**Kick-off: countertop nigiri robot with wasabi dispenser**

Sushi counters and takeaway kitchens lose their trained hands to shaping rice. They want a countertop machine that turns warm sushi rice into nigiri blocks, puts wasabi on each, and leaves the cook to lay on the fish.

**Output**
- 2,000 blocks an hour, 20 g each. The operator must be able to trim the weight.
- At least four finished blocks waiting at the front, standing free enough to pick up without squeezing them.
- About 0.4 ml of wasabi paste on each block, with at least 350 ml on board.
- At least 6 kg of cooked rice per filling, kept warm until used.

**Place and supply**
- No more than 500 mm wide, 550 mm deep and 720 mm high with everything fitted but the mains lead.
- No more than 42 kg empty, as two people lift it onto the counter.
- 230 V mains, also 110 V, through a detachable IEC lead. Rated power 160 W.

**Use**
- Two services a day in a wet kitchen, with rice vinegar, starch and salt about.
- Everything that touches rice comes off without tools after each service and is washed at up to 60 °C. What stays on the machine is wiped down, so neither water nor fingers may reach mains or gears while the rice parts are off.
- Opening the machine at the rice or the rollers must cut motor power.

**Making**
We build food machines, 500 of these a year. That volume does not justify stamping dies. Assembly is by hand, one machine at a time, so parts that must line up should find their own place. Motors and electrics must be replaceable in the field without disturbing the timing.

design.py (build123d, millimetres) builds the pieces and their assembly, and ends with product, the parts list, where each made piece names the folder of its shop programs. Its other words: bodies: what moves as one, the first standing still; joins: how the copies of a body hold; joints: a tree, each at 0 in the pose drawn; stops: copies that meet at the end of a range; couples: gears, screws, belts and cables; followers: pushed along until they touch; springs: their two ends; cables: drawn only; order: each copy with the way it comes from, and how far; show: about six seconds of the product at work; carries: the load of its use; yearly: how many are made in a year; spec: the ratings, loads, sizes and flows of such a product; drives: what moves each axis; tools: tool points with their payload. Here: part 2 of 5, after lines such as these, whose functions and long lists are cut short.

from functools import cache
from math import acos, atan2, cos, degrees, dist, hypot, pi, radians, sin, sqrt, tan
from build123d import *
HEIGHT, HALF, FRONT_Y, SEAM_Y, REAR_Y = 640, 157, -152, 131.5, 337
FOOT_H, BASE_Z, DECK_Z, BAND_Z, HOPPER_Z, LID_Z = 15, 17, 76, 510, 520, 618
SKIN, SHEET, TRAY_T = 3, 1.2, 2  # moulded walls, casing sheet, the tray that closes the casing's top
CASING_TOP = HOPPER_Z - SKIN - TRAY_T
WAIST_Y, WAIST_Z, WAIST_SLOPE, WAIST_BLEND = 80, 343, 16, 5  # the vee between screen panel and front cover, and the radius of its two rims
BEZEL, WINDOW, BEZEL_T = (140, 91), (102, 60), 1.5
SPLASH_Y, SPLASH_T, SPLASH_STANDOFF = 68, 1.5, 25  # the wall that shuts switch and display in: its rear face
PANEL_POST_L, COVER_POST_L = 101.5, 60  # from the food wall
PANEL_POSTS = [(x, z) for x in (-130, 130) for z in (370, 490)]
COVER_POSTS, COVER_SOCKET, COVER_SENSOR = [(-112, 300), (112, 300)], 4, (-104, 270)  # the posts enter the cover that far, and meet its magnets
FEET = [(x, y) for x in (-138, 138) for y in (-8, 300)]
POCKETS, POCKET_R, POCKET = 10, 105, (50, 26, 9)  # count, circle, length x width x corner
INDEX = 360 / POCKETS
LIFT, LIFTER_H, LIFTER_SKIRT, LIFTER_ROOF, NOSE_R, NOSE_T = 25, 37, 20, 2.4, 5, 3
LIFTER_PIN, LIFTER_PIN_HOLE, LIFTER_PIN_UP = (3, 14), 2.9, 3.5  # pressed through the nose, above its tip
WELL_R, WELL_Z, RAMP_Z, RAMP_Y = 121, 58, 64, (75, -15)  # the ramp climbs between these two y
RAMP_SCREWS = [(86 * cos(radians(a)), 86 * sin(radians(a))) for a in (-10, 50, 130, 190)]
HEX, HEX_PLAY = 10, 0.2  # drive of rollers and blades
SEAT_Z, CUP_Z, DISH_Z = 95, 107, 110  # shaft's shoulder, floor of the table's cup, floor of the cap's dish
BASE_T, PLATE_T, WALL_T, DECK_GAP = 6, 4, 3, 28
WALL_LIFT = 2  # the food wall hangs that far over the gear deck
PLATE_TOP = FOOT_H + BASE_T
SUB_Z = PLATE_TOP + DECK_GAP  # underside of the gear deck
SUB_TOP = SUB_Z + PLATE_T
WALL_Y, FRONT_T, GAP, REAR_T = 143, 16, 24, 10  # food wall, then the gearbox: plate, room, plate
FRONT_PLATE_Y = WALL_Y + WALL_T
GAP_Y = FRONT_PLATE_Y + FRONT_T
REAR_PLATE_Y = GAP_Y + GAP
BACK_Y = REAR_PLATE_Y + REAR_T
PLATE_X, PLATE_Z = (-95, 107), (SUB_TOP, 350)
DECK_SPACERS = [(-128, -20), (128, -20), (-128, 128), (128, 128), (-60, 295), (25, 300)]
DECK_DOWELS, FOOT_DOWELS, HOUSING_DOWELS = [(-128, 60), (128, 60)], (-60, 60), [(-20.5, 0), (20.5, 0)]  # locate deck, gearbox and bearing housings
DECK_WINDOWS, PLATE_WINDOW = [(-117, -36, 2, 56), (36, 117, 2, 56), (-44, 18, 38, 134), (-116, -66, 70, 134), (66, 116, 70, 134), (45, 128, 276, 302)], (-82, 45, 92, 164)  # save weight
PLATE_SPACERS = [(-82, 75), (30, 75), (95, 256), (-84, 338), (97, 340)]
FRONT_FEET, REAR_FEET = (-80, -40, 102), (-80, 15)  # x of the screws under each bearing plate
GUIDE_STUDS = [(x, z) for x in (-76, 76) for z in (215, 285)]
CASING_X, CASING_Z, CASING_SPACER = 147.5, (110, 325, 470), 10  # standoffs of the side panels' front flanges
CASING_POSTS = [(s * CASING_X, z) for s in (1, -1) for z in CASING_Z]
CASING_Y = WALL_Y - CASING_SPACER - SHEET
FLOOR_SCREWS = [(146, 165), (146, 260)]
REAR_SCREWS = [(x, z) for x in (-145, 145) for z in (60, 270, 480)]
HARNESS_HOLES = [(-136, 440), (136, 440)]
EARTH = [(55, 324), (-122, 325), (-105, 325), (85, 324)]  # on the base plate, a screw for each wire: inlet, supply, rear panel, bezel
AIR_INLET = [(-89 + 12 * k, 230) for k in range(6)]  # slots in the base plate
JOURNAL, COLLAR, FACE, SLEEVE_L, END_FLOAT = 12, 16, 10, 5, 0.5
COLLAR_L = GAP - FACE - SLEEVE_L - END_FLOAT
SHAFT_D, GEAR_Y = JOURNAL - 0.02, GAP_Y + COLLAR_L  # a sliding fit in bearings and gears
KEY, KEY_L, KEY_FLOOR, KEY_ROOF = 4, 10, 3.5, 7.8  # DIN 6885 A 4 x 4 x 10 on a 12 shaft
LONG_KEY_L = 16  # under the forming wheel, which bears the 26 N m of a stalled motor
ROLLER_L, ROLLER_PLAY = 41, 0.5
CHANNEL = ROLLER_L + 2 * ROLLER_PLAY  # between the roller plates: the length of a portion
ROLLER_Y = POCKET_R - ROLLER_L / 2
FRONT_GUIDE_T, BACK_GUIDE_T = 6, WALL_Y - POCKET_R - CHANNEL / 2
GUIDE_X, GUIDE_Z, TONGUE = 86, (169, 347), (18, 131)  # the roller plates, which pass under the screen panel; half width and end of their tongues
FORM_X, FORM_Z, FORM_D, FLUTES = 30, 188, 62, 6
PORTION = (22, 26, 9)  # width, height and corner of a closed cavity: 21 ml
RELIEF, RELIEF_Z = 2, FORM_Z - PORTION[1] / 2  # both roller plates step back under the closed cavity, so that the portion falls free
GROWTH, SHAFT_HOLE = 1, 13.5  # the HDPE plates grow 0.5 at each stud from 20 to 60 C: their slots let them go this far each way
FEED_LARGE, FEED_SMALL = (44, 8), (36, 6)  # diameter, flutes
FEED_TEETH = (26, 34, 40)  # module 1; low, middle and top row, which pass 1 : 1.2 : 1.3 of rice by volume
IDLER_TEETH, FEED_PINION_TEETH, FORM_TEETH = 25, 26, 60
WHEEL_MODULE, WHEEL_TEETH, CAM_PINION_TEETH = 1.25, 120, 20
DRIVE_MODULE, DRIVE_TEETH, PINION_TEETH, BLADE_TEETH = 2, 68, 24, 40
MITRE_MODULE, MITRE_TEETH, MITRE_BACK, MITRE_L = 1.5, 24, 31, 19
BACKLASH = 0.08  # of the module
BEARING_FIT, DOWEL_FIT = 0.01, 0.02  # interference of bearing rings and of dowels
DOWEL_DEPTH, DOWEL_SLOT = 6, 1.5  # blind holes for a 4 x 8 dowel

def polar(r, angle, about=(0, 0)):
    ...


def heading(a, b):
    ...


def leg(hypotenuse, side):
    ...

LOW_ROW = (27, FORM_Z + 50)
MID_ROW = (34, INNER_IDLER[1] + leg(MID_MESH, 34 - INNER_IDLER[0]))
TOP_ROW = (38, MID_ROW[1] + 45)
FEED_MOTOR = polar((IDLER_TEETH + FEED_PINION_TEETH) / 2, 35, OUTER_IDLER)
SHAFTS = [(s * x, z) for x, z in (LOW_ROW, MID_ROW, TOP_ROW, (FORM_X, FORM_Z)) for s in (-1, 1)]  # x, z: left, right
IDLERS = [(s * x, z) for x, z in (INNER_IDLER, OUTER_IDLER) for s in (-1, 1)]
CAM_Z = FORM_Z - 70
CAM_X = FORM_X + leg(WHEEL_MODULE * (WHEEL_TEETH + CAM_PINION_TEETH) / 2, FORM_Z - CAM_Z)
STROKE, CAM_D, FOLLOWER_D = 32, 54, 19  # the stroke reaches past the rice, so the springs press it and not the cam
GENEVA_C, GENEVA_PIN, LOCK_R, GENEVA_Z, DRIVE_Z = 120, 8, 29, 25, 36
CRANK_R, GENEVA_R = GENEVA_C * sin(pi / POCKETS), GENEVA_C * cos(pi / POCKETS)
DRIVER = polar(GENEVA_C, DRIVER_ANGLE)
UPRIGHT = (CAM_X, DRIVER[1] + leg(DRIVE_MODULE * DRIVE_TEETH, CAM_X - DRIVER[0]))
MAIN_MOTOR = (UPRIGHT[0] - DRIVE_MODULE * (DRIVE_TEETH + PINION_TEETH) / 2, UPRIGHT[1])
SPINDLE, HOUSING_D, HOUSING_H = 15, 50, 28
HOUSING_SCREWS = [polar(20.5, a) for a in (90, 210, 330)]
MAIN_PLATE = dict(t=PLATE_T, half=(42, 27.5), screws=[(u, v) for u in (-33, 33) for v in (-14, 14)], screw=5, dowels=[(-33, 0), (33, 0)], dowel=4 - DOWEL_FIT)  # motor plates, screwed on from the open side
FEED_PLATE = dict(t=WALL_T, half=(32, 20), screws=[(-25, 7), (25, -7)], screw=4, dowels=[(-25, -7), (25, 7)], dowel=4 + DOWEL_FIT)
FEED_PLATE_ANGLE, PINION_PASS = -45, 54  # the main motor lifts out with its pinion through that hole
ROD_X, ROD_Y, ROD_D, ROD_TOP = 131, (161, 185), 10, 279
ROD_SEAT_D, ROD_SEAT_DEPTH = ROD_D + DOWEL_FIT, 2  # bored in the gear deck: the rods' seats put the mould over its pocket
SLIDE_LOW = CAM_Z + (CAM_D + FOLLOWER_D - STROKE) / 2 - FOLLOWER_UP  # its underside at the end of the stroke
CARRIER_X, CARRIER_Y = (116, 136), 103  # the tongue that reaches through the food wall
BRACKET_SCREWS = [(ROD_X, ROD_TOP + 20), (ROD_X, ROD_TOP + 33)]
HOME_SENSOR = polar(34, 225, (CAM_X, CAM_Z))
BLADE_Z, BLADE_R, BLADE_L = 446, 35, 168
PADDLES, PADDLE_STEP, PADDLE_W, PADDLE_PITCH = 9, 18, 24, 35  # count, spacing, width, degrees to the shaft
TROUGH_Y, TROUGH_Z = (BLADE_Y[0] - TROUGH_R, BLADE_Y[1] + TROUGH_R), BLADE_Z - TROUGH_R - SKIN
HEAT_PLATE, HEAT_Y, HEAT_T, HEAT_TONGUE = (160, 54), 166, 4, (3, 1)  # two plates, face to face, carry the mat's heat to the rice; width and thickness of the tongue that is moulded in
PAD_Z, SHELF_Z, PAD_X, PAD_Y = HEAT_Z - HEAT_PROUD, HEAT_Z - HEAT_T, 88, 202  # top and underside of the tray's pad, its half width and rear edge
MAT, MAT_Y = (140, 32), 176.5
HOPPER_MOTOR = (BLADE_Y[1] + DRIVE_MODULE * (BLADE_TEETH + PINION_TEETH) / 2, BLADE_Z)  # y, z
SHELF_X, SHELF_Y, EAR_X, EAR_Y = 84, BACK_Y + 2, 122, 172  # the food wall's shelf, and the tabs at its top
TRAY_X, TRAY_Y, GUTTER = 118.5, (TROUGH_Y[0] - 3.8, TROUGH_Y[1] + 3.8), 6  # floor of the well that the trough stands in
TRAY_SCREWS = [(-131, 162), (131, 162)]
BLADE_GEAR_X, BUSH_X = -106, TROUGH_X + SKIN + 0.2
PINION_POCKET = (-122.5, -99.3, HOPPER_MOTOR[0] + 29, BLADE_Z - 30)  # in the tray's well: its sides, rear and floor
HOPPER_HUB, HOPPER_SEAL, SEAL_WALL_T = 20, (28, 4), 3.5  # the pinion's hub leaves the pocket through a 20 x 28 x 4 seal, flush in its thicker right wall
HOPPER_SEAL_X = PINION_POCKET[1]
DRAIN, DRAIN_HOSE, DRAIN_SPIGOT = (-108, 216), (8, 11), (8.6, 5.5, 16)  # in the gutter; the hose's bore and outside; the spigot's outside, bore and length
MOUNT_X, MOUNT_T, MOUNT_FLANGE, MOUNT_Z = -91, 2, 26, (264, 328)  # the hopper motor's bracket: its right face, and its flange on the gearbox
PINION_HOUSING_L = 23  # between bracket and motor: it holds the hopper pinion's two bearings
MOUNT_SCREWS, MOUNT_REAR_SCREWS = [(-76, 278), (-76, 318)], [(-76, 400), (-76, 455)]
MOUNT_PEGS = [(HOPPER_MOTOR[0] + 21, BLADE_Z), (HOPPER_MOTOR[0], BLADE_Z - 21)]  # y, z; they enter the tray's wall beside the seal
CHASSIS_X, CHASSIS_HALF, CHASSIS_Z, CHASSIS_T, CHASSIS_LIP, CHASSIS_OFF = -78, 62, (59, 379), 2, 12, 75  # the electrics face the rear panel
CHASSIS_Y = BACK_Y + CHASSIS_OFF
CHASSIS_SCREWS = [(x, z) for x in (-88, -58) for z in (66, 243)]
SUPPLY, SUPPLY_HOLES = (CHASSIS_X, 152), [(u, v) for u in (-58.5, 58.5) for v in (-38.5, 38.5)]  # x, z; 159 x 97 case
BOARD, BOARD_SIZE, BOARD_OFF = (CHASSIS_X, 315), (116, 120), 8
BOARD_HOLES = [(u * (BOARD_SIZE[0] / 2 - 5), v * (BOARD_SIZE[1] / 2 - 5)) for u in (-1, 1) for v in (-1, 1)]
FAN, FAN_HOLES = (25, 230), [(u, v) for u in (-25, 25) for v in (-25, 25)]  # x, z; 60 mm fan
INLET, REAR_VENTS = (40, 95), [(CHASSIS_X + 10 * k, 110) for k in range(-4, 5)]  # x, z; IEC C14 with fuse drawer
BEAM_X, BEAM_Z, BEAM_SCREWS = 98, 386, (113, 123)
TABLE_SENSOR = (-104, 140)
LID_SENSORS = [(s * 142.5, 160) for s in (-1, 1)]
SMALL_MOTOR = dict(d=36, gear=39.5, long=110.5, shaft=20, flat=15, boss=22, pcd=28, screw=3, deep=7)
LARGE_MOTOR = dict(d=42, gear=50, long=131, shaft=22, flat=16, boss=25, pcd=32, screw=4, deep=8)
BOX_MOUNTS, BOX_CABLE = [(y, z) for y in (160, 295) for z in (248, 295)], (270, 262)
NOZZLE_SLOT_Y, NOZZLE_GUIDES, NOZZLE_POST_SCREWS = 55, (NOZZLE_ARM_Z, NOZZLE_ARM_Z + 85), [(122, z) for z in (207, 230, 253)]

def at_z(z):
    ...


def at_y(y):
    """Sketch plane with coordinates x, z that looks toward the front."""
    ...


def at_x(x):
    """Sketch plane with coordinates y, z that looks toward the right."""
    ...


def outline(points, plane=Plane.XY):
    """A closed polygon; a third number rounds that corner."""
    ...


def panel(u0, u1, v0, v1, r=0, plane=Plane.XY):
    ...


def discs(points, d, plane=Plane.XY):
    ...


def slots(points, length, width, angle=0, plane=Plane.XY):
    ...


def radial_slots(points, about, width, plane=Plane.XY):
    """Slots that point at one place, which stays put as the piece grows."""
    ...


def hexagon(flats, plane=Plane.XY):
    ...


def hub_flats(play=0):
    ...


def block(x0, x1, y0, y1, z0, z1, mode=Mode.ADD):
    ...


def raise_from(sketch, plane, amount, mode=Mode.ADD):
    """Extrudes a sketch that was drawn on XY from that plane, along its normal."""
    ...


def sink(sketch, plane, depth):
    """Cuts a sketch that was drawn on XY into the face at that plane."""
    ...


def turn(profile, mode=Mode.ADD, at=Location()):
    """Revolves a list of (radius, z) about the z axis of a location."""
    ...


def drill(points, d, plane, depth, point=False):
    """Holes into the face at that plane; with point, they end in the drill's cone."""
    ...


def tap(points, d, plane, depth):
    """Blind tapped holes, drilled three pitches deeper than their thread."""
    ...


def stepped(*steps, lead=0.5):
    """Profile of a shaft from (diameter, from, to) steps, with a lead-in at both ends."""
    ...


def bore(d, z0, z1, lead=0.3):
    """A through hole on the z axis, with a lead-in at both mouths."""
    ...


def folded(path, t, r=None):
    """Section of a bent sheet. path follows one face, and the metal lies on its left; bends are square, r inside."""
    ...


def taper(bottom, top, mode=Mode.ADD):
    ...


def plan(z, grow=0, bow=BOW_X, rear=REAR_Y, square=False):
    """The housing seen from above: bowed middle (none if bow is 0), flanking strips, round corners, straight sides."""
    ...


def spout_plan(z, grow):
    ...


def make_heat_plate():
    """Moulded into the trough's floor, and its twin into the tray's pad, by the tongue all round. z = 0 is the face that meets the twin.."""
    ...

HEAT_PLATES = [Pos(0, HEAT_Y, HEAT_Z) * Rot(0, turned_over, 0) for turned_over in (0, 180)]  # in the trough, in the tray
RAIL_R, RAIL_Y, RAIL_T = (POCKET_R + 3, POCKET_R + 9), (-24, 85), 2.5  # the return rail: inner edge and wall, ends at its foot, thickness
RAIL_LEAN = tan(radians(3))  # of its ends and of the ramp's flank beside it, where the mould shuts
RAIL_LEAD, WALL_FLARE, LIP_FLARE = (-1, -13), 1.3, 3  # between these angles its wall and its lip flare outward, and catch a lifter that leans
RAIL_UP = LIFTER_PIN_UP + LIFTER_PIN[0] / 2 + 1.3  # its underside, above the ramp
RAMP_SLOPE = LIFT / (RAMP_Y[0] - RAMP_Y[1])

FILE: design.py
def lifter_rise(angle):
    """How far the ramp has raised the lifter at that station."""
    y, tilt = POCKET_R * sin(radians(angle)), atan2(RAMP_SLOPE, 1)
    if not RAMP_Y[1] < y < RAMP_Y[0]:
        return LIFT * (y < 0)
    across = abs(sin(tilt) * sin(radians(angle)))
    return (RAMP_Y[0] - y) * RAMP_SLOPE + (NOSE_T / 2 * across + NOSE_R * leg(1, across)) / cos(tilt) - NOSE_R


def under_rail(up):
    """All that lies below the ramp's course raised by up, as the pins' outer ends run it, between the rail's ends."""
    low, spread = RAMP_Z - WELL_Z + up, (POCKET_R + LIFTER_PIN[1] / 2) / POCKET_R
    (y0, y1), high = RAIL_Y, low + LIFT
    return outline([(y0, 0), (y1, 0), (y1 - low * RAIL_LEAN, low), (RAMP_Y[0] * spread, low, 20), (RAMP_Y[1] * spread, high, 20), (y0 + high * RAIL_LEAN, high)])


def rail_flare(inner, r, flare, z0, z1, lean):
    """A wedge at the rail's front mouth, and its mirror image on the right, from radius inner to a face that runs out from r by flare."""
    with BuildPart() as wedges:
        for mirrored in (0, 180):
            near, far = (abs(mirrored - a) if mirrored else a for a in RAIL_LEAD)
            taper(*[outline([polar(inner, near), polar(r + out - 0.2, near), polar(r + out + flare, far), polar(inner, far)], at_z(z)) for z, out in ((z0, 0), (z1, lean))])
    return wedges.part


@cache
def rail_room():
    """The way of the lifters' pins under the return rail; it is open through the ramp's foot."""
    high, flank = RAMP_Z - WELL_Z + LIFT + RAIL_UP, POCKET_R + 0.8
    with BuildPart() as room:
        turn([(flank, 0), (RAIL_R[1] + 0.4, 0), (RAIL_R[1], high), (flank + high * RAIL_LEAN, high)])
        add(rail_flare(RAIL_R[1] - 3, RAIL_R[1] + 0.4, WALL_FLARE, 0, high, -0.4))
        raise_from(under_rail(RAIL_UP), Plane.YZ, -120, Mode.INTERSECT)
    return room.part


@cache
def make_ramp():
    """A ring that is low under rollers and press and high along the front. Where it falls, a rail over the lifters' pins pulls them down.."""
    low, high, r = RAMP_Z - WELL_Z, RAMP_Z - WELL_Z + LIFT, POCKET_R
    inner, wall, top = *RAIL_R, high + RAIL_UP + RAIL_T
    with BuildPart() as ramp:
        turn([(r - 1.9, 0), (r + 2.9, 0), (r + 2.5, high + 1), (r - 1.5, high + 1)])
        raise_from(outline([(-120, -1), (120, -1), (120, low), (RAMP_Y[0], low, 50), (RAMP_Y[1], high, 50), (-120, high)]), at_x(-120), 240, Mode.INTERSECT)
        turn([(r - 27, 0), (wall + 3.3, 0), (wall + 3.2, 3), (r - 26.9, 3)])
        with BuildPart(mode=Mode.ADD):
            turn([(inner - 0.2, 0), (wall + 3, 0), (wall + 2.6, top), (inner + 0.2, top)])
            add(rail_flare(inner - 3, inner - 0.2, LIP_FLARE, 0, top, 0.4), mode=Mode.SUBTRACT)
            raise_from(under_rail(RAIL_UP + RAIL_T), Plane.YZ, -120, Mode.INTERSECT)
        add(rail_room(), mode=Mode.SUBTRACT)
        drill(RAMP_SCREWS, 4.5, at_z(3), 3)
    return ramp.part


# ================================================================ frame and casing
@cache
def make_base_plate():
    x = HALF - SKIN - 0.8
    with BuildPart() as plate:
        raise_from(outline([(-x, -120, 20), (x, -120, 20), (x, REAR_Y - 4, 3), (-x, REAR_Y - 4, 3)]), Plane.XY, BASE_T)
        top = at_z(BASE_T)
        drill(FEET + DECK_SPACERS, 6, top, BASE_T)
        drill(EARTH + [(s * x, y) for x, y in FLOOR_SCREWS for s in (-1, 1)], 4, top, BASE_T)
        drill([DRIVER], 10, top, BASE_T)
        drill(DECK_DOWELS, 8 - DOWEL_FIT, top, BASE_T)
        drill([DRAIN], DRAIN_HOSE[1], top, BASE_T)
        sink(slots(AIR_INLET, 70, 6, 90), top, BASE_T)
    return plate.part


def motor_screws(motor, about=(0, 0)):
    return [polar(motor["pcd"] / 2, a, about) for a in (45, 135, 225, 315)]


def moved(points, by):
    return [(u + by[0], v + by[1]) for u, v in points]


def motor_plate(motor, size):
    """Stays on its motor, and comes off with it by screws that are reached from the open side. The motor stands on its top.."""
    t, (u, v) = size["t"], size["half"]
    with BuildPart() as plate:
        raise_from(panel(-u, u, -v, v, 8), Plane.XY, t)
        drill([(0, 0)], motor["boss"] + 0.1, at_z(t), t)
        drill(motor_screws(motor), motor["screw"] + 0.3, at_z(t), t)
        drill(size["screws"], size["screw"] + 0.5, at_z(t), t)
        drill(size["dowels"], size["dowel"], at_z(t), t)
    return plate.part


@cache
def make_main_motor_plate():
    return motor_plate(LARGE_MOTOR, MAIN_PLATE)


@cache
def make_feed_motor_plate():
    """Goes over two dowels in the rear bearing plate: one in a hole, the other in a slot that points at it.."""
    (slot, hole), d, t = FEED_PLATE["dowels"], FEED_PLATE["dowel"], FEED_PLATE["t"]
    with BuildPart() as plate:
        add(motor_plate(SMALL_MOTOR, FEED_PLATE))
        sink(slots([slot], d + DOWEL_SLOT, d, heading(slot, hole)), at_z(t), t)
    return plate.part


MAIN_PLATE_SCREWS, MAIN_PLATE_DOWELS = (moved(MAIN_PLATE[holes], MAIN_MOTOR) for holes in ("screws", "dowels"))
FEED_PLATE_SCREWS, FEED_PLATE_DOWELS = ([polar(hypot(u, v), FEED_PLATE_ANGLE - heading((0, 0), (u, v)), FEED_MOTOR) for u, v in FEED_PLATE[holes]] for holes in ("screws", "dowels"))
PLATE_FEET = [(x, FRONT_PLATE_Y + FRONT_T / 2) for x in FRONT_FEET] + [(x, REAR_PLATE_Y + REAR_T / 2) for x in REAR_FEET]
SPINDLE_DOWELS, GEARBOX_DOWELS = HOUSING_DOWELS + moved(HOUSING_DOWELS, UPRIGHT), [(x, FRONT_PLATE_Y + FRONT_T / 2) for x in FOOT_DOWELS]
LOCATING_DOWELS = SPINDLE_DOWELS + GEARBOX_DOWELS + MAIN_PLATE_DOWELS
# Base plate, gearbox and motor plate each carry two dowels. The deck takes the right one in a hole, and the left one in a slot that points at it
DECK_PAIRS = [(*DECK_DOWELS, 8 + DOWEL_FIT), (*GEARBOX_DOWELS, 4 + DOWEL_FIT), (*MAIN_PLATE_DOWELS, 4 + DOWEL_FIT)]
RODS = [(ROD_X, y) for y in ROD_Y]


@cache
def make_gear_deck():
    """The partition over the indexer: carries both upright bearings, the main motor and the gearbox.."""
    with BuildPart() as deck:
        raise_from(outline([(-140, -35, 8), (140, -35, 8), (140, 312, 8), (-75, 312, 8), (-97, 200, 8), (-140, 200, 8)]), Plane.XY, PLATE_T)
        top = at_z(PLATE_T)
        drill(DECK_SPACERS, 6.6, top, PLATE_T)
        drill([(0, 0), UPRIGHT], 26, top, PLATE_T)
        drill([MAIN_MOTOR], PINION_PASS, top, PLATE_T)
        drill(MAIN_PLATE_SCREWS, MAIN_PLATE["screw"], top, PLATE_T)
        drill(HOUSING_SCREWS + moved(HOUSING_SCREWS, UPRIGHT), 4.3, top, PLATE_T)
        drill(PLATE_FEET + RODS, 5.5, top, PLATE_T)
        drill(RODS, ROD_SEAT_D, top, ROD_SEAT_DEPTH)
        drill(RAMP_SCREWS, 4, top, PLATE_T)
        drill([DRIVER], 10, top, PLATE_T)
        drill(SPINDLE_DOWELS, 4 - DOWEL_FIT, top, PLATE_T)
        for slot, hole, d in DECK_PAIRS:
            drill([hole], d, top, PLATE_T)
            sink(slots([slot], d + DOWEL_SLOT, d), top, PLATE_T)
        for window in DECK_WINDOWS:
            sink(panel(*window, 10), top, PLATE_T)
    return deck.part


WALL_M3 = NOZZLE_POST_SCREWS + [(s * x, BEAM_Z) for s in (-1, 1) for x in BEAM_SCREWS]


@cache
def make_food_wall():
    """Parts the rice from the drives."""
    x, shoulder, neck = HALF - 3, TROUGH_Z - GUTTER - TRAY_T - 2, CASING_TOP - 8
    root, window = SHELF_Z - WALL_T - 5, MAT[0] / 2 + 2
    right = [(x, SUB_TOP + WALL_LIFT), (x, neck), (EAR_X, neck), (EAR_X, shoulder, 2), (SHELF_X + 6, shoulder), (SHELF_X + 4, root)]
    with BuildPart() as wall:
        raise_from(outline(right + [(-p[0], *p[1:]) for p in right[::-1]]), at_y(WALL_Y), -WALL_T)
        raise_from(folded([(WALL_Y + WALL_T, root), (WALL_Y + WALL_T, SHELF_Z - WALL_T), (SHELF_Y, SHELF_Z - WALL_T)], WALL_T, 4), at_x(-SHELF_X), 2 * SHELF_X)
        sink(panel(-window, window, MAT_Y - MAT[1] / 2 - 0.5, SHELF_Y + 5, 1.5), at_z(SHELF_Z), WALL_T)
        for left in (-x, EAR_X + 3):
            raise_from(folded([(WALL_Y + WALL_T, neck), (WALL_Y + WALL_T, CASING_TOP - WALL_T), (EAR_Y, CASING_TOP - WALL_T)], WALL_T), at_x(left), x - EAR_X - 3)
        drill(TRAY_SCREWS, 3, at_z(CASING_TOP), WALL_T)
        drill(LID_SENSORS, 8, at_z(CASING_TOP), WALL_T)
        face = at_y(WALL_Y)
        drill(SHAFTS, SEAL_SEAT, face, WALL_T)  # the shaft seals stand in these, flush with the washed face
        drill(GUIDE_STUDS, 6.4, face, WALL_T)
        drill(WALL_M3, 3, face, WALL_T)
        drill(BRACKET_SCREWS, 3.4, face, WALL_T)
        drill(PANEL_POSTS + CASING_POSTS + COVER_POSTS, 4.3, face, WALL_T)
        drill([TABLE_SENSOR, COVER_SENSOR], 8.4, face, WALL_T)
        drill(HARNESS_HOLES, 20, face, WALL_T)
        sink(panel(CARRIER_X[0] - 1.5, CARRIER_X[1] + 1.5, SLIDE_LOW - PLATE_T - 1.5, SLIDE_LOW + STROKE + 1.5, 1.5), face, WALL_T)  # the shutter closes it
    return wall.part


@cache
def tray_body(grow=0):
    """The room in the tray: a raised pad for the trough, a gutter under the blades' bushes and wheels, and a pocket for their pinion, whose floor falls to the gutter."""
    floor, pad, top = TROUGH_Z - GUTTER - grow, PAD_Z - grow, CASING_TOP + TRAY_T - grow / 2
    left, right, rear, sill = PINION_POCKET
    with BuildPart() as body:
        taper(*[panel(-TRAY_X - g, TRAY_X + g, TRAY_Y[0] - g, TRAY_Y[1] + g, 3 + g, at_z(z)) for z, g in ((floor, grow), (top, grow + 1.1))])
        taper(*[panel(-PAD_X - g, PAD_X + g, 0, PAD_Y + g, g, at_z(z)) for z, g in ((floor, 4 - grow), (pad, 3 - grow))], Mode.SUBTRACT)
        with BuildPart(mode=Mode.ADD):
            front, right = HOPPER_MOTOR[0] - 31, right + grow * (SEAL_WALL_T / TRAY_T - 1)
            taper(*[panel(left - g, right + g, front - g, rear + g, 3 + g, at_z(z)) for z, g in ((sill - 10, grow - 0.5), (top, grow + 0.6))])
            raise_from(outline([(front - 10, sill - 7 - grow), (rear + 10, sill - grow), (rear + 10, top), (front - 10, top)]), at_x(left - 10), right - left + 20, Mode.INTERSECT)
    return body.part


def seal_seat(beyond=0):
    """The hole for the pinion's seal, and that far beyond it."""
    d, wide = HOPPER_SEAL
    with BuildPart() as seat:
        turn([(0, -0.5), (d / 2 - 0.05, -0.5), (d / 2, wide), (d / 2 + 0.01 * beyond, wide + beyond + 1), (0, wide + beyond + 1)], at=Pos(HOPPER_SEAL_X, *HOPPER_MOTOR) * Plane.YZ.location)
    return seat.part


@cache
def make_top_tray():
    """A watertight pan whose rim covers the whole casing: with the hoppers off, hands and water stay out of drives and mains. It empties through its drain.."""
    (outside, bore_d, long), floor = DRAIN_SPIGOT, TROUGH_Z - GUTTER
    x, y = (c / 2 + HEAT_TONGUE[0] + 2.5 for c in HEAT_PLATE)
    with BuildPart() as tray:
        extrude(plan(CASING_TOP), TRAY_T, dir=(0, 0, 1))
        add(tray_body(TRAY_T))
        add(tray_body(), mode=Mode.SUBTRACT)
        taper(*[panel(-x - g, x + g, HEAT_Y - y - g, HEAT_Y + y + g, 9 + g, at_z(z)) for z, g in ((SHELF_Z, 0), (PAD_Z - 1, 0.5))])
        add(HEAT_PLATES[1] * make_heat_plate(), mode=Mode.SUBTRACT)
        taper(spout_plan(PAD_Z - TRAY_T, SKIN + 2.4), spout_plan(PAD_Z, SKIN + 2.6), Mode.SUBTRACT)
        add(seal_seat(), mode=Mode.SUBTRACT)
        sink(slots(MOUNT_PEGS, 4.1 + DOWEL_SLOT, 4.1), at_x(HOPPER_SEAL_X + 4.3), 3)  # blind; along y, so that the tray can grow
        taper(*[panel(95.5 - g, 97 + g, 85, 230, plane=at_z(z)) for z, g in ((floor - 1, 0.1), (floor + 5, 0))])  # keeps the pinion's cap clear of the blades' screws
        turn([(0, 0), (outside / 2 + 0.15, 0), (outside / 2, 1.5 - long), (outside / 2 - 0.5, -long), (0, -long)], at=Pos(*DRAIN, floor - TRAY_T))
        turn([(0, TRAY_T), (bore_d / 2 + 0.2, TRAY_T), (bore_d / 2, -long), (0, -long)], Mode.SUBTRACT, Pos(*DRAIN, floor - TRAY_T))
        drill(TRAY_SCREWS, 3.4, at_z(CASING_TOP + TRAY_T), TRAY_T)
    return tray.part


PINION_CAP_W, PINION_CAP_AT = 18, (107.5, 130)  # its width, and its place in the right gutter while the trough is on


@cache
def make_pinion_cap():
    """Goes over the hopper pinion while the trough is off, with its long leg on the gutter's floor in front of the teeth. Drawn as it waits, upside down."""
    tip = DRIVE_MODULE * (PINION_TEETH / 2 + 1)
    long, front = 2 * tip + 3 * SHEET, BLADE_Z + tip + 0.5 + SHEET - (TROUGH_Z - GUTTER)
    with BuildPart() as cap:
        raise_from(folded([(0, front), (0, 0), (long, 0), (long, tip + 2)], SHEET), at_x(-PINION_CAP_W / 2), PINION_CAP_W)
    return cap.part


@cache
def make_splash_wall():
    """Shuts switch and display into the screen panel, away from the rice and from the hands that clean it.."""
    x, foot = HALF - SKIN - 1.4, WAIST_Z + 2 * SKIN + 0.4 + (WAIST_Y - SPLASH_Y + SPLASH_T) * tan(radians(WAIST_SLOPE))
    with BuildPart() as wall:
        raise_from(panel(-x, x, foot, CASING_TOP - 0.3, 0.5), Plane.XY, SPLASH_T)
        drill(PANEL_POSTS, 4.3, at_z(SPLASH_T), SPLASH_T)
        drill(HARNESS_HOLES, 16.2, at_z(SPLASH_T), SPLASH_T)  # M16 cable glands
    return wall.part


def side_panel(dispenser):
    """The right side of the casing, with flanges at front, rear and foot."""
    inner, top, foot = HALF - SHEET, CASING_TOP, FOOT_H - SHEET
    front, rear = CASING_Y + SHEET, REAR_Y - 2 * SHEET
    with BuildPart() as side:
        block(inner, HALF, front + SHEET, rear - SHEET, FOOT_H + SHEET, top)
        raise_from(folded([(inner, 200), (inner, front), (141, front)], SHEET), at_z(PLATE_TOP + 1), top - PLATE_TOP - 1)
        raise_from(folded([(137, rear), (inner, rear), (inner, 200)], SHEET), at_z(PLATE_TOP + 1), top - PLATE_TOP - 1)
        raise_from(folded([(inner, 40), (inner, FOOT_H), (138, FOOT_H)], SHEET), at_y(150), -125)
        drill([(CASING_X, z) for z in CASING_Z], 4.5, at_y(CASING_Y), SHEET)  # flanges and their holes
        drill([p for p in REAR_SCREWS if p[0] > 0], 5.4, at_y(rear), SHEET)
        drill(FLOOR_SCREWS, 4.5, at_z(FOOT_H), FOOT_H - foot)
        if dispenser:
            drill(BOX_MOUNTS, 5.4, at_x(HALF), SHEET)
            drill([BOX_CABLE], 20, at_x(HALF), SHEET)
    return side.part


@cache
def make_right_panel():
    return side_panel(True)


@cache
def make_left_panel():
    return mirror(side_panel(False), Plane.YZ)


@cache
def make_rear_panel():
    """Carries the fan and the mains inlet.."""
    with BuildPart() as rear:
        raise_from(panel(2 - HALF, HALF - 2, FOOT_H, CASING_TOP, 1), Plane.XY, SHEET)
        top = at_z(SHEET)
        drill(REAR_SCREWS + MOUNT_REAR_SCREWS + moved(FAN_HOLES, FAN), 4.5, top, SHEET)
        for k in range(-3, 4):
            sink(slots([(FAN[0], FAN[1] + 7.5 * k)], 2 * leg(28, 7.5 * k), 5), top, SHEET)
        sink(slots(REAR_VENTS, 60, 4, 90), top, SHEET)
        sink(panel(INLET[0] - 13.75, INLET[0] + 13.75, INLET[1] - 16, INLET[1] + 16, 1), top, SHEET)  # IEC 60320 C14 with fuse drawer
        drill(moved([(-20, 0), (20, 0)], INLET), 3.4, top, SHEET)
    return rear.part


SUPPLY_SCREWS = [(SUPPLY[0] + v, SUPPLY[1] + u) for u, v in SUPPLY_HOLES]


@cache
def make_chassis():
    """A channel that carries supply and controller, with all their screws and sockets toward the rear panel.."""
    left, right, face, (foot, top) = CHASSIS_X - CHASSIS_HALF, CHASSIS_X + CHASSIS_HALF, CHASSIS_Y + CHASSIS_T, CHASSIS_Z
    with BuildPart() as chassis:
        raise_from(folded([(right, face + CHASSIS_LIP), (right, face), (left, face), (left, face + CHASSIS_LIP)], CHASSIS_T), at_z(foot), top - foot)
        drill(CHASSIS_SCREWS, 4.5, at_y(CHASSIS_Y), CHASSIS_T)
        drill(SUPPLY_SCREWS + moved(BOARD_HOLES, BOARD), 3.3, at_y(CHASSIS_Y), CHASSIS_T)
    return chassis.part

@cache
def make_hopper_motor_bracket():
    """Reaches from the gearbox over the chassis to the rear panel.."""
    x, t, (foot, shoulder) = MOUNT_X, MOUNT_T, MOUNT_Z
    front, rear, back, nose, top, under = BACK_Y + 2 * t, REAR_Y - 7, REAR_Y - SHEET - t, TRAY_Y[1] + TRAY_T + 1.5, BLADE_Z + 24, CHASSIS_Z[1] + 7
    with BuildPart() as bracket:
        raise_from(outline([(front, foot), (CHASSIS_Y - 40, foot, 5), (CHASSIS_Y - 8, shoulder, 10), (CHASSIS_Y - 8, under, 3), (rear, under), (rear, top), (nose, top, 5), (nose, under, 10),
                            (front + 8, shoulder + 4, 3), (front, shoulder + 4)]), at_x(x), -t)
        raise_from(folded([(x + MOUNT_FLANGE, BACK_Y + t), (x, BACK_Y + t), (x, front + 10)], t), at_z(foot + 4), shoulder - foot - 4)
        raise_from(folded([(x, rear - 10), (x, back), (x + MOUNT_FLANGE, back)], t), at_z(top), under + 4 - top)
        drill(MOUNT_REAR_SCREWS, 5.4, at_y(back), t)
        drill(MOUNT_SCREWS, 4.5, at_y(BACK_Y), t)
        drill(motor_screws(SMALL_MOTOR, HOPPER_MOTOR), 3.3, at_x(x), t)
        drill([HOPPER_MOTOR], SMALL_MOTOR["boss"] + 0.2, at_x(x), t)
        drill(MOUNT_PEGS, 4 - DOWEL_FIT, at_x(x), t)
    return bracket.part


@cache
def make_bezel():
    with BuildPart() as bezel:
        raise_from(panel(-BEZEL[0] / 2, BEZEL[0] / 2, -BEZEL[1] / 2, BEZEL[1] / 2, 2), Plane.XY, BEZEL_T)
        sink(panel(-WINDOW[0] / 2, WINDOW[0] / 2, -WINDOW[1] / 2, WINDOW[1] / 2, 1), at_z(BEZEL_T), BEZEL_T)
    return bezel.part


@cache
def make_sensor_bracket():
    """Holds one end of the light beam across the roller throat.."""
    with BuildPart() as bracket:
        raise_from(folded([(BEAM_SCREWS[1] + 6 - BEAM_X, 0), (0, 0), (0, POCKET_R - 9 - WALL_Y)], WALL_T), at_z(-8), 16)
        drill([(x - BEAM_X, 0) for x in BEAM_SCREWS], 3.4, at_y(-WALL_T), WALL_T)
        drill([(POCKET_R - WALL_Y, 0)], 8.4, at_x(WALL_T), WALL_T)
    return bracket.part


@cache
def make_controller_board():
    with BuildPart() as board:
        raise_from(panel(-BOARD_SIZE[0] / 2, BOARD_SIZE[0] / 2, -BOARD_SIZE[1] / 2, BOARD_SIZE[1] / 2), Plane.XY, 1.6)
        drill(BOARD_HOLES, 3.2, at_z(1.6), 1.6)
    return board.part


# ================================================================ gearbox
JOURNALS = SHAFTS + [(CAM_X, CAM_Z)]
SEAL_SEAT, BEARING_SEAT, BEARING_W = 22, 28 - BEARING_FIT, 8  # 12 x 22 x 7 lip seal, 6001 bearing
SEAT_PROFILE = [(0, 0), (BEARING_SEAT / 2 + 0.4, 0), (BEARING_SEAT / 2, 0.4), (BEARING_SEAT / 2, BEARING_W), (0, BEARING_W)]
PINION_SEAT, PINION_BEARING_W, PINION_WAY = 21 - BEARING_FIT, 5, 17  # 6801 bearings, on both sides of the feed pinion
PINION_PROFILE = [(0, 0), (PINION_SEAT / 2 + 0.3, 0), (PINION_SEAT / 2, 0.3), (PINION_SEAT / 2, PINION_BEARING_W), (PINION_WAY / 2, PINION_BEARING_W), (PINION_WAY / 2, 8), (0, 8)]
HEAD_ROOM = (35, 2)  # for the heads of the feed motor's screws


def bearing_plate(t, feet, dowel):
    """Lies flat, with the product's z as its y and its front face up."""
    with BuildPart() as plate:
        raise_from(panel(*PLATE_X, *PLATE_Z), Plane.XY, t)
        drill(IDLERS, dowel, at_z(t), t)
        sink(panel(*PLATE_WINDOW, 12), at_z(t), t)
        tap([(x, t / 2) for x in feet], 5, at_y(PLATE_Z[0]), 10)
    return plate.part


@cache
def make_front_bearing_plate():
    with BuildPart() as plate:
        add(bearing_plate(FRONT_T, FRONT_FEET, 8 - DOWEL_FIT))
        drill(JOURNALS, SEAL_SEAT, at_z(FRONT_T), FRONT_T)
        for p in JOURNALS:
            turn(SEAT_PROFILE, Mode.SUBTRACT, Pos(*p))
        turn(PINION_PROFILE, Mode.SUBTRACT, Pos(*FEED_MOTOR))
        drill(GUIDE_STUDS + PLATE_SPACERS, 6, at_z(FRONT_T), FRONT_T)
        drill([(x, FRONT_T / 2) for x in FOOT_DOWELS], 4 - DOWEL_FIT, at_y(PLATE_Z[0]), DOWEL_DEPTH, point=True)
    return plate.part


@cache
def make_rear_bearing_plate():
    top = at_z(REAR_T)
    with BuildPart() as plate:
        add(bearing_plate(REAR_T, REAR_FEET, 8))
        drill(JOURNALS, SEAL_SEAT, top, REAR_T)
        for p in JOURNALS:
            turn(SEAT_PROFILE, Mode.SUBTRACT, Pos(*p, REAR_T) * Rot(180, 0, 0))
        drill(PLATE_SPACERS, 6.6, top, REAR_T)
        turn(PINION_PROFILE, Mode.SUBTRACT, Pos(*FEED_MOTOR, REAR_T) * Rot(180, 0, 0))
        raise_from(discs([FEED_MOTOR], HEAD_ROOM[0]), Plane.XY, HEAD_ROOM[1], Mode.SUBTRACT)
        drill(FEED_PLATE_DOWELS, 4 - DOWEL_FIT, top, REAR_T)
        drill(CHASSIS_SCREWS + MOUNT_SCREWS + FEED_PLATE_SCREWS, 4, top, REAR_T)
        drill([HOME_SENSOR], 8.5, top, REAR_T)
    return plate.part


def keyway(z, length=KEY_L):
    """A closed keyway toward +x, from z upward."""
    raise_from(slots([(0, z + length / 2)], length, KEY, 90), at_x(KEY_FLOOR), 10, Mode.SUBTRACT)


def flats(z0, z1, section=None):
    """Leaves a hexagon, or that section, between z0 and z1."""
    with BuildSketch(at_z(z0)) as waste:
        Circle(12)
        add(section or hexagon(HEX), mode=Mode.SUBTRACT)
    extrude(waste.sketch, z1 - z0, dir=(0, 0, 1), mode=Mode.SUBTRACT)


def clip_groove(d, root, z):
    turn([(root / 2, z), (d, z), (d, z + 1.1), (root / 2, z + 1.1)], Mode.SUBTRACT)


HEX_FROM, HEX_TO, REAR_END = ROLLER_Y + 8 - GAP_Y, ROLLER_Y + ROLLER_L + 0.2 - GAP_Y, GAP + 8
WHEEL_AT = REAR_END + SLEEVE_L  # the gears behind the rear plate
WHEEL_HUB, WHEEL_L = 24, FACE + 8
WHEEL_KEY_AT = WHEEL_AT + (WHEEL_L - LONG_KEY_L) / 2


def roller_shaft(end):
    """z = 0 is the collar's face on the front bearing; the hexagon for the roller points to -z."""
    with BuildPart() as shaft:
        turn(stepped((SHAFT_D, HEX_FROM, 0), (COLLAR, 0, COLLAR_L), (SHAFT_D, COLLAR_L, end), lead=0.8))
        flats(HEX_FROM, HEX_TO)
        keyway(COLLAR_L)
    return shaft.part


@cache
def make_roller_shaft():
    return roller_shaft(REAR_END)


@cache
def make_forming_shaft():
    with BuildPart() as shaft:
        add(roller_shaft(WHEEL_AT + WHEEL_L + 3.5))
        keyway(WHEEL_KEY_AT, LONG_KEY_L)
        clip_groove(JOURNAL, 11.5, WHEEL_AT + WHEEL_L + 0.1)
    return shaft.part


MITRE_AT = UPRIGHT[1] - MITRE_BACK - GAP_Y
CAMSHAFT_KEYS, UPRIGHT_KEY, TABLE_THREAD = (COLLAR_L, WHEEL_AT + 0.5, MITRE_AT + 3), CAM_Z - MITRE_BACK + 3, 11


@cache
def make_camshaft():
    with BuildPart() as shaft:
        turn(stepped((SHAFT_D, -8, 0), (COLLAR, 0, COLLAR_L), (SHAFT_D, COLLAR_L, MITRE_AT + 17)))
        for z in CAMSHAFT_KEYS:
            keyway(z)
    return shaft.part


def spindle(gear_z, *above):
    """An upright shaft with a keyed wheel at gear_z, under its housing."""
    top = SUB_TOP + HOUSING_H
    with BuildPart() as shaft:
        turn(stepped((SHAFT_D, gear_z - 2.8, gear_z + FACE), (SPINDLE + BEARING_FIT, gear_z + FACE, top), (20, top, above[0][1]), *above))
        keyway(gear_z)
        clip_groove(JOURNAL, 11.5, gear_z - 1.2)
        clip_groove(SPINDLE, 14.3, SUB_TOP - 1.1)
    return shaft.part


@cache
def make_table_shaft():
    with BuildPart() as shaft:
        add(spindle(GENEVA_Z, (SPINDLE, SUB_TOP + HOUSING_H + 2, SEAT_Z), (JOURNAL, SEAT_Z, CUP_Z - 0.5)))
        flats(SEAT_Z, CUP_Z, outline(hub_flats()))
        tap([(0, 0)], 5, at_z(CUP_Z - 0.5), TABLE_THREAD)
    return shaft.part


@cache
def make_upright_shaft():
    seat = CAM_Z - MITRE_BACK
    with BuildPart() as shaft:
        add(spindle(DRIVE_Z, (SHAFT_D, seat, seat + 17)))
        keyway(UPRIGHT_KEY)
    return shaft.part


@cache
def make_bearing_housing():
    """Two 6002 bearings, one from each end. They are tight on the shaft and slide in here, so that no press force goes through their balls."""
    r, h, seat = HOUSING_D / 2, HOUSING_H, 32.02 / 2
    with BuildPart() as housing:
        turn([(seat + 0.4, 0), (r - 0.5, 0), (r, 0.5), (r, h - 0.5), (r - 0.5, h), (seat + 0.4, h), (seat, h - 0.4), (seat, h - 9), (14, h - 9), (14, 9), (seat, 9), (seat, 0.4)])
        foot = Plane((0, 0, 0), x_dir=(1, 0, 0), z_dir=(0, 0, -1))
        tap([(x, -y) for x, y in HOUSING_SCREWS], 4, foot, 10)
        drill(HOUSING_DOWELS, 4 + DOWEL_FIT, foot, DOWEL_DEPTH, point=True)
    return housing.part


def tooth_flank(module, teeth, backlash):
    """(radius, half angle) from root to tip of an involute tooth."""
    pitch, angle = module * teeth / 2, radians(20)
    base, root, tip = pitch * cos(angle), pitch - 1.25 * module, pitch + module
    start = max(base, root)

    def half(r):
        roll = acos(min(base / r, 1))
        return degrees((pi * module / 2 - backlash) / (2 * pitch) + tan(angle) - angle - tan(roll) + roll)

    return [(r, half(r)) for r in (root, start, (start + tip) / 2, tip)]


def gear_teeth(module, teeth, z0=0, z1=FACE):
    """Involute spur teeth, the first of them on +x."""
    flank, step = tooth_flank(module, teeth, BACKLASH * module), 360 / teeth
    edges = []
    for k in range(teeth):
        left, right = ([polar(r, k * step + s * a) for r, a in flank] for s in (-1, 1))
        for side in (left, right):
            edges.append(Edge.make_three_point_arc(*side[1:]))
            if flank[1][0] - flank[0][0] > 1e-6:
                edges.append(Edge.make_line(*side[:2]))
        edges.append(Edge.make_three_point_arc(left[3], polar(flank[3][0], k * step), right[3]))
        edges.append(Edge.make_three_point_arc(right[0], polar(flank[0][0], (k + 0.5) * step), polar(flank[0][0], (k + 1) * step - flank[0][1])))
    extrude(Pos(0, 0, z0) * Face(Wire(edges)), z1 - z0, dir=(0, 0, 1))


def keyed_bore(z0, z1, angle=0):
    bore(JOURNAL, z0, z1)
    raise_from(Rot(0, 0, angle) * panel(0, KEY_ROOF, -KEY / 2, KEY / 2), at_z(z0), z1 - z0, Mode.SUBTRACT)


def keyed_gear(module, teeth, width=FACE, key_angle=0, windows=None):
    with BuildPart() as gear:
        gear_teeth(module, teeth, 0, width)
        keyed_bore(0, width, key_angle)
        if windows:
            drill(windows[0], windows[1], at_z(width), width)
    return gear.part


FORM_KEY = -90 / FORM_TEETH  # a quarter of a tooth, so that the two rollers close as mirror images
WHEEL_WINDOWS = ([polar(42, 30 + 60 * k) for k in range(6)], 25)


@cache
def make_low_feed_gear():
    return keyed_gear(1, FEED_TEETH[0])


@cache
def make_feed_gear():
    return keyed_gear(1, FEED_TEETH[1])


@cache
def make_top_feed_gear():
    return keyed_gear(1, FEED_TEETH[2])


@cache
def make_forming_gear():
    return keyed_gear(1, FORM_TEETH, key_angle=FORM_KEY)


@cache
def make_forming_wheel():
    with BuildPart() as wheel:
        gear_teeth(WHEEL_MODULE, WHEEL_TEETH)
        turn(stepped((WHEEL_HUB, FACE - 1, WHEEL_L)))
        keyed_bore(0, WHEEL_L)
        drill(*WHEEL_WINDOWS, at_z(FACE), FACE)
    return wheel.part


CAM_PINION_W = MITRE_AT - WHEEL_AT


@cache
def make_cam_pinion():
    return keyed_gear(WHEEL_MODULE, CAM_PINION_TEETH, CAM_PINION_W)


@cache
def make_upright_wheel():
    return keyed_gear(DRIVE_MODULE, DRIVE_TEETH, windows=WHEEL_WINDOWS)


IDLER_HUB = (1.2 - COLLAR_L, GAP - COLLAR_L - 1.2)


@cache
def make_idler():
    """Runs on a dowel in two flanged bushes, which reach from plate to plate."""
    with BuildPart() as idler:
        turn(stepped((15, *IDLER_HUB)))
        gear_teeth(1, IDLER_TEETH)
        bore(10, *IDLER_HUB)
    return idler.part


D_SOCKET, D_FLAT, D_RELIEF = 14.5, 3.05, (5.5, 3.2)  # depth, flat; a slot along the flat takes the cutter past both its corners


def d_socket(z):
    """Slips on an 8 mm motor shaft, with its flat toward +x."""
    with BuildSketch(at_z(z)) as socket:
        Circle(4.05)
        add(panel(D_FLAT, 5, -5, 5), mode=Mode.SUBTRACT)
        with Locations((D_FLAT - D_RELIEF[1] / 2, 0)):
            SlotCenterToCenter(*D_RELIEF, rotation=90)
    extrude(socket.sketch, D_SOCKET, dir=(0, 0, -1), mode=Mode.SUBTRACT)
    drill([(0, 0)], 6, at_z(z), D_SOCKET + 2, point=True)


FEED_PINION_ENDS = (0.5 - PINION_BEARING_W, GAP + 4 + FEED_PLATE["t"])


@cache
def make_feed_pinion():
    """Runs in a bearing in each plate, so that the motor gives it torque only. z = 0 is its shoulder on the front one."""
    front, rear = FEED_PINION_ENDS
    with BuildPart() as pinion:
        turn(stepped((SHAFT_D, front, 0), (14.5, 0, GAP - END_FLOAT), (SHAFT_D, GAP - END_FLOAT, rear)))
        gear_teeth(1, FEED_PINION_TEETH, COLLAR_L, COLLAR_L + FACE)
        d_socket(rear)
    return pinion.part


PINION_HUB, PINION_L, PINION_SCREW_Z = 20, 16.5, 13


@cache
def make_drive_pinion():
    """Bored for an 8 mm motor shaft, with an M4 set screw toward +x for its flat."""
    r = PINION_HUB / 2
    with BuildPart() as pinion:
        gear_teeth(DRIVE_MODULE, PINION_TEETH)
        turn([(0, FACE), (r, FACE), (r, PINION_L - 0.5), (r - 0.5, PINION_L), (0, PINION_L)])
        bore(8, 0, PINION_L)
        drill([(0, PINION_SCREW_Z)], 4, at_x(r), r)
    return pinion.part


HOPPER_PINION_L, HOPPER_SOCKET, HOPPER_SCREW_Z = HOPPER_SEAL_X + HOPPER_SEAL[1] + 1 - BLADE_GEAR_X + FACE, 17.5, FACE + 2.4


@cache
def make_hopper_pinion():
    """Stainless, as it stands in the tray. Its hub runs in the seal, and its bore is blind; the set screw goes in with sealant."""
    r, long = HOPPER_HUB / 2, HOPPER_PINION_L
    with BuildPart() as pinion:
        gear_teeth(DRIVE_MODULE, PINION_TEETH)
        turn([(0, FACE), (r, FACE), (r, long - 1), (r - 0.5, long), (0, long)])
        turn([(0, long), (4.3, long), (4, long - 0.3), (4, long - HOPPER_SOCKET), (3.9, long - HOPPER_SOCKET), (3.9, long - HOPPER_SOCKET - 0.6), (0, long - HOPPER_SOCKET - 0.6)], Mode.SUBTRACT)
        drill([(0, HOPPER_SCREW_Z)], 4, at_x(r), r)
    return pinion.part


PINION_SHAFT_D, PINION_SHAFT_FLAT, PINION_SHAFT_ENDS = 7.98, 3, (-SMALL_MOTOR["shaft"], PINION_HOUSING_L - 6)  # its left end is that of an 8 mm motor shaft
PINION_COLLAR = (7, PINION_SHAFT_ENDS[1] - 0.5 - PINION_BEARING_W)  # between its two 6801 bearings


@cache
def make_pinion_shaft():
    """Carries the hopper pinion on two bearings, so that the motor gives it torque only. z = 0 is the bracket's right face."""
    (left, right), (a, b), r, seat = PINION_SHAFT_ENDS, PINION_COLLAR, PINION_SHAFT_D / 2, (JOURNAL + BEARING_FIT) / 2
    with BuildPart() as shaft:
        turn([(0, left), (r - 0.3, left), (r, left + 0.3), (r, -2.5), (seat, -0.5), (seat, a), (7.25, a), (7.25, b), (seat, b), (seat, right - 0.5), (seat - 0.5, right), (0, right)])
        block(PINION_SHAFT_FLAT, 5, -5, 5, left, left + SMALL_MOTOR["flat"], Mode.SUBTRACT)
        d_socket(right)
    return shaft.part


PINION_HOUSING_HOLE = 3.4  # for the motor's screws, which pass right through


@cache
def make_pinion_housing():
    """Its spigot centres it in the bracket, and its recess centres the motor. The bearings are tight on the shaft and slide in here. z = 0 is the bracket's right face."""
    r, spigot, long, seat, floor = SMALL_MOTOR["d"] / 2, SMALL_MOTOR["boss"] / 2, PINION_HOUSING_L, 21.02 / 2, PINION_COLLAR[0] - PINION_BEARING_W
    with BuildPart() as housing:
        turn([(0, -MOUNT_T), (spigot - 0.3, -MOUNT_T), (spigot, 0.3 - MOUNT_T), (spigot, 0), (r - 0.3, 0), (r, 0.3), (r, long - 0.3), (r - 0.3, long), (0, long)])
        turn([(0, long), (spigot + 0.35, long), (spigot + 0.05, long - 0.3), (spigot + 0.05, long - 3), (seat, long - 4), (seat, floor), (0, floor)], Mode.SUBTRACT)
        drill([(0, 0)], PINION_WAY, at_z(floor), floor + MOUNT_T)
        drill(motor_screws(SMALL_MOTOR), PINION_HOUSING_HOLE, at_z(long), long)
    return housing.part


BLADE_HUB, BLADE_HUB_L, BLADE_PIN_Z = 24, -BLADE_GEAR_X + FACE - BUSH_X - 1.3, 17


@cache
def make_blade_wheel():
    with BuildPart() as wheel:
        gear_teeth(DRIVE_MODULE, BLADE_TEETH)
        turn(stepped((BLADE_HUB, FACE - 1, BLADE_HUB_L)))
        bore(10, 0, BLADE_HUB_L)
        drill([(0, BLADE_PIN_Z)], 4, at_x(BLADE_HUB / 2), BLADE_HUB)
    return wheel.part


@cache
def make_cam():
    """An eccentric: its lobe lies toward +x."""
    with BuildPart() as cam:
        raise_from(discs([(STROKE / 2, 0)], CAM_D), Plane.XY, FACE)
        keyed_bore(0, FACE)
    return cam.part


GENEVA_WINDOWS, GENEVA_CLAMPS = [polar(52, 30 + 60 * k) for k in range(6)], [polar(72, 120 * k) for k in range(3)]
GENEVA_PLATE = 12  # faced on both sides, so that the hub fits between the shaft's shoulder and its circlip


@cache
def make_geneva_wheel():
    with BuildPart() as wheel:
        with BuildSketch():
            Circle(GENEVA_R)
            with PolarLocations(GENEVA_C, POCKETS, INDEX / 2):
                Circle(LOCK_R + 0.15, mode=Mode.SUBTRACT)
            with PolarLocations(GENEVA_C, POCKETS):
                SlotCenterToCenter(2 * CRANK_R + 1, GENEVA_PIN + 0.6, mode=Mode.SUBTRACT)
        extrude(amount=FACE)
        keyed_bore(0, FACE)
        drill(GENEVA_WINDOWS, 44, at_z(FACE), FACE)
        drill(GENEVA_CLAMPS, 8.5, at_z(FACE), FACE)  # hold it on the mill
    return wheel.part


LOCK_H, LOCK_RELIEF = DRIVE_Z - GENEVA_Z, GENEVA_R + 2
DRIVER_WINDOWS = ([polar(46, 60 * k) for k in range(1, 6)], 25)


@cache
def make_geneva_driver():
    """A gear with the locking crescent under it and the hole of the crank pin toward +x."""
    with BuildPart() as driver:
        with BuildSketch(at_z(-LOCK_H)):
            Circle(LOCK_R)
            with Locations((GENEVA_C, 0)):
                Circle(LOCK_RELIEF, mode=Mode.SUBTRACT)
        extrude(amount=LOCK_H)
        gear_teeth(DRIVE_MODULE, DRIVE_TEETH)
        bore(10, -LOCK_H, FACE)
        drill([(CRANK_R, 0)], GENEVA_PIN - DOWEL_FIT, at_z(FACE), FACE)
        drill(*DRIVER_WINDOWS, at_z(FACE), FACE)
    return driver.part


DRIVER_SEAT = (PLATE_TOP + 1.1, SUB_Z - 1.1)


@cache
def make_driver_shaft():
    """Pressed into the driver up to its collar, which sets the driver's height."""
    with BuildPart() as shaft:
        turn(stepped((7.96, PLATE_TOP - 4, DRIVER_SEAT[0]), (10.03, DRIVER_SEAT[0], DRIVE_Z + FACE), (13, DRIVE_Z + FACE, DRIVER_SEAT[1]), (7.96, DRIVER_SEAT[1], SUB_TOP), lead=0.4))
    return shaft.part


# ================================================================ rollers and their plates
def hex_bore(z0, z1):
    raise_from(hexagon(HEX + HEX_PLAY), at_z(z0), z1 - z0, Mode.SUBTRACT)


def feed_roller(d, flutes):
    with BuildPart() as roller:
        turn(stepped((d, 0, ROLLER_L)))
        drill([polar(d / 2 + 2.5, 360 / flutes * k) for k in range(flutes)], 14, at_z(ROLLER_L), ROLLER_L)
        hex_bore(0, ROLLER_L)
    return roller.part


@cache
def make_large_feed_roller():
    return feed_roller(*FEED_LARGE)


@cache
def make_small_feed_roller():
    return feed_roller(*FEED_SMALL)


SERRATION = (6, 4, 2.6)  # pitch, groove width, depth; the teeth clear each other by more than the rollers' end float


def toothed_roller(shift):
    """Six half cavities between toothed lands; the grooves lie that many pitches off the middle. It is alike at both ends, and fits either way round."""
    pitch, width, depth = SERRATION
    r, (wide, high, corner) = FORM_D / 2, PORTION
    with BuildPart() as roller:
        turn(stepped((FORM_D, 0, ROLLER_L)))
        for k in range(-4, 5):
            z = ROLLER_L / 2 + pitch * (k + shift)
            if 0 < z < ROLLER_L:
                z0, z1 = z - width / 2, z + width / 2
                z0, z1 = (-1 if z0 < 1.5 else z0), (ROLLER_L + 1 if z1 > ROLLER_L - 1.5 else z1)
                turn([(r - depth, z0), (r + 1, z0), (r + 1, z1), (r - depth, z1)], Mode.SUBTRACT)
        with BuildSketch() as cavities:
            with PolarLocations(r, FLUTES):
                RectangleRounded(wide + 2 * (r - FORM_X), high, corner)
        extrude(cavities.sketch, ROLLER_L, mode=Mode.SUBTRACT)
        hex_bore(0, ROLLER_L)
    return roller.part


@cache
def make_forming_roller():
    return toothed_roller(0)


@cache
def make_mating_roller():
    return toothed_roller(0.5)


STUD_MIDDLE = tuple(sum(c) / len(GUIDE_STUDS) for c in zip(*GUIDE_STUDS))


def portion_relief():
    return panel(-GUIDE_X - 12, GUIDE_X + 12, TONGUE[1] - 4, RELIEF_Z)


def roller_plate(t, slot, relief_z):
    """Closes the rice channel at front or back; its tongue guides the portion down to the pocket. Four slots keep it centred, cold or warm."""
    right = [(*TONGUE, 5), (TONGUE[0], GUIDE_Z[0], 7), (GUIDE_X, GUIDE_Z[0], 8), (GUIDE_X, GUIDE_Z[1], 8)]
    with BuildPart() as plate:
        raise_from(outline(right + [(-x, z, r) for x, z, r in right[::-1]]), Plane.XY, t)
        sink(radial_slots(GUIDE_STUDS, STUD_MIDDLE, slot), at_z(t), t)
        raise_from(portion_relief(), at_z(relief_z), RELIEF, Mode.SUBTRACT)
    return plate.part


@cache
def make_front_roller_plate():
    return roller_plate(FRONT_GUIDE_T, 5.5, 0)


@cache
def make_back_roller_plate():
    with BuildPart() as plate:
        add(roller_plate(BACK_GUIDE_T, STUD_HOLE, BACK_GUIDE_T - RELIEF))
        drill(SHAFTS, SHAFT_HOLE, at_z(BACK_GUIDE_T), BACK_GUIDE_T)
    return plate.part


STUD_L, STUD_THREAD, TOMMY_Z, STUD_HOLE = BACK_GUIDE_T + CHANNEL, 9, 42, 12.2


@cache
def make_guide_stud():
    """Screws through the food wall into the bearing plate, and takes a thumb screw at its tip."""
    with BuildPart() as stud:
        turn(stepped((6, -15, -2.5), (4.6, -2.5, 0), (12, 0, STUD_L), lead=0.7))
        tap([(0, 0)], 5, at_z(STUD_L), STUD_THREAD)
        drill([(0, TOMMY_Z)], 4, at_x(6), 12)  # for a tommy bar
    return stud.part


@cache
def make_cover_post():
    """Locates the front cover, whose magnet holds on its tip; of a magnetic grade."""
    with BuildPart() as post:
        turn(stepped((4, -8, -2), (3, -2, 0), (10, 0, COVER_POST_L - 1), (9.5, COVER_POST_L - 1, COVER_POST_L + COVER_SOCKET)))
    return post.part


ROWS = [((FORM_X, FORM_Z), FORM_D), (LOW_ROW, FEED_SMALL[0]), (MID_ROW, FEED_LARGE[0]), (TOP_ROW, FEED_LARGE[0])]
SCRAPER_GAP, SCRAPER_OUT = 1, 10  # off the rollers; the cusps end that far outside the rollers' axes


@cache
def make_side_guide():
    """Slips over two guide studs and keeps the roller plates apart. It closes the channel's side, and its cusps strip the rollers."""
    foot, top = FORM_Z + 8, GUIDE_Z[1]
    cusps = [(x + SCRAPER_OUT, max(z, foot)) for (x, z), _ in ROWS] + [(TOP_ROW[0] + SCRAPER_OUT + 3, top)]
    with BuildPart() as guide:
        with BuildSketch():
            add(outline([(GUIDE_X, top, 8), (GUIDE_X, foot, 8), *cusps]))
            for centre, d in ROWS:
                add(discs([centre], d + 2 * SCRAPER_GAP), mode=Mode.SUBTRACT)
        extrude(amount=CHANNEL, dir=(0, 0, 1))
        low, high = GUIDE_STUDS[2:]
        drill([low], STUD_HOLE, at_z(CHANNEL), CHANNEL)
        sink(radial_slots([high], low, STUD_HOLE), at_z(CHANNEL), CHANNEL)
    return guide.part


# ================================================================ hopper blades
BLADE_HALF, BLADE_BOSS, BLADE_HEX = BLADE_L / 2, 19, 32  # the hexagon lies at the right end, +z
BLADE_JOURNALS, BLADE_END, BLADE_THREAD = (11.95, 9.95), BUSH_X + 1.3, 9.5
BLADE_RINGS = [(-BUSH_X + 2.5, 9), (BUSH_X - 2.5, 7)]  # place and bore of the 1.5 mm O-rings that seal the bushes


def blade_cores(beyond=0):
    """The blade's bore: round from the left, a hexagon from the right."""
    step, far, lean = BLADE_HALF - BLADE_HEX, BLADE_HALF + beyond, tan(radians(0.52))
    with BuildPart() as left:
        turn([(0, step), (6.1, step), (6.1 + (far + step) * lean, -far), (0, -far)])
    with BuildPart() as right:
        taper(hexagon(HEX + HEX_PLAY, at_z(step)), hexagon(HEX + HEX_PLAY + 2 * (far - step) * lean, at_z(far)))
    return left.part, right.part


@cache
def make_blade():
    """One piece, with pitched paddles. The two turn against each other, so one carries the rice right and the other left: round the trough, and over the spout."""
    with BuildPart() as blade:
        turn([(0, -BLADE_HALF), (BLADE_BOSS / 2, -BLADE_HALF), (BLADE_BOSS / 2, BLADE_HALF), (0, BLADE_HALF)])
        for k in range(PADDLES):
            root = Pos(0, 0, (k - PADDLES // 2) * PADDLE_STEP) * Rot(0, 0, 180 * k) * Rot(0, PADDLE_PITCH, 0)
            taper(*[root * panel(-t / 2, t / 2, -w / 2, w / 2, 1, at_y(-r)) for r, t, w in ((0, 4, PADDLE_W), (BLADE_R, 2.8, PADDLE_W - 1.2))])
        add(list(blade_cores()), mode=Mode.SUBTRACT)
    return blade.part
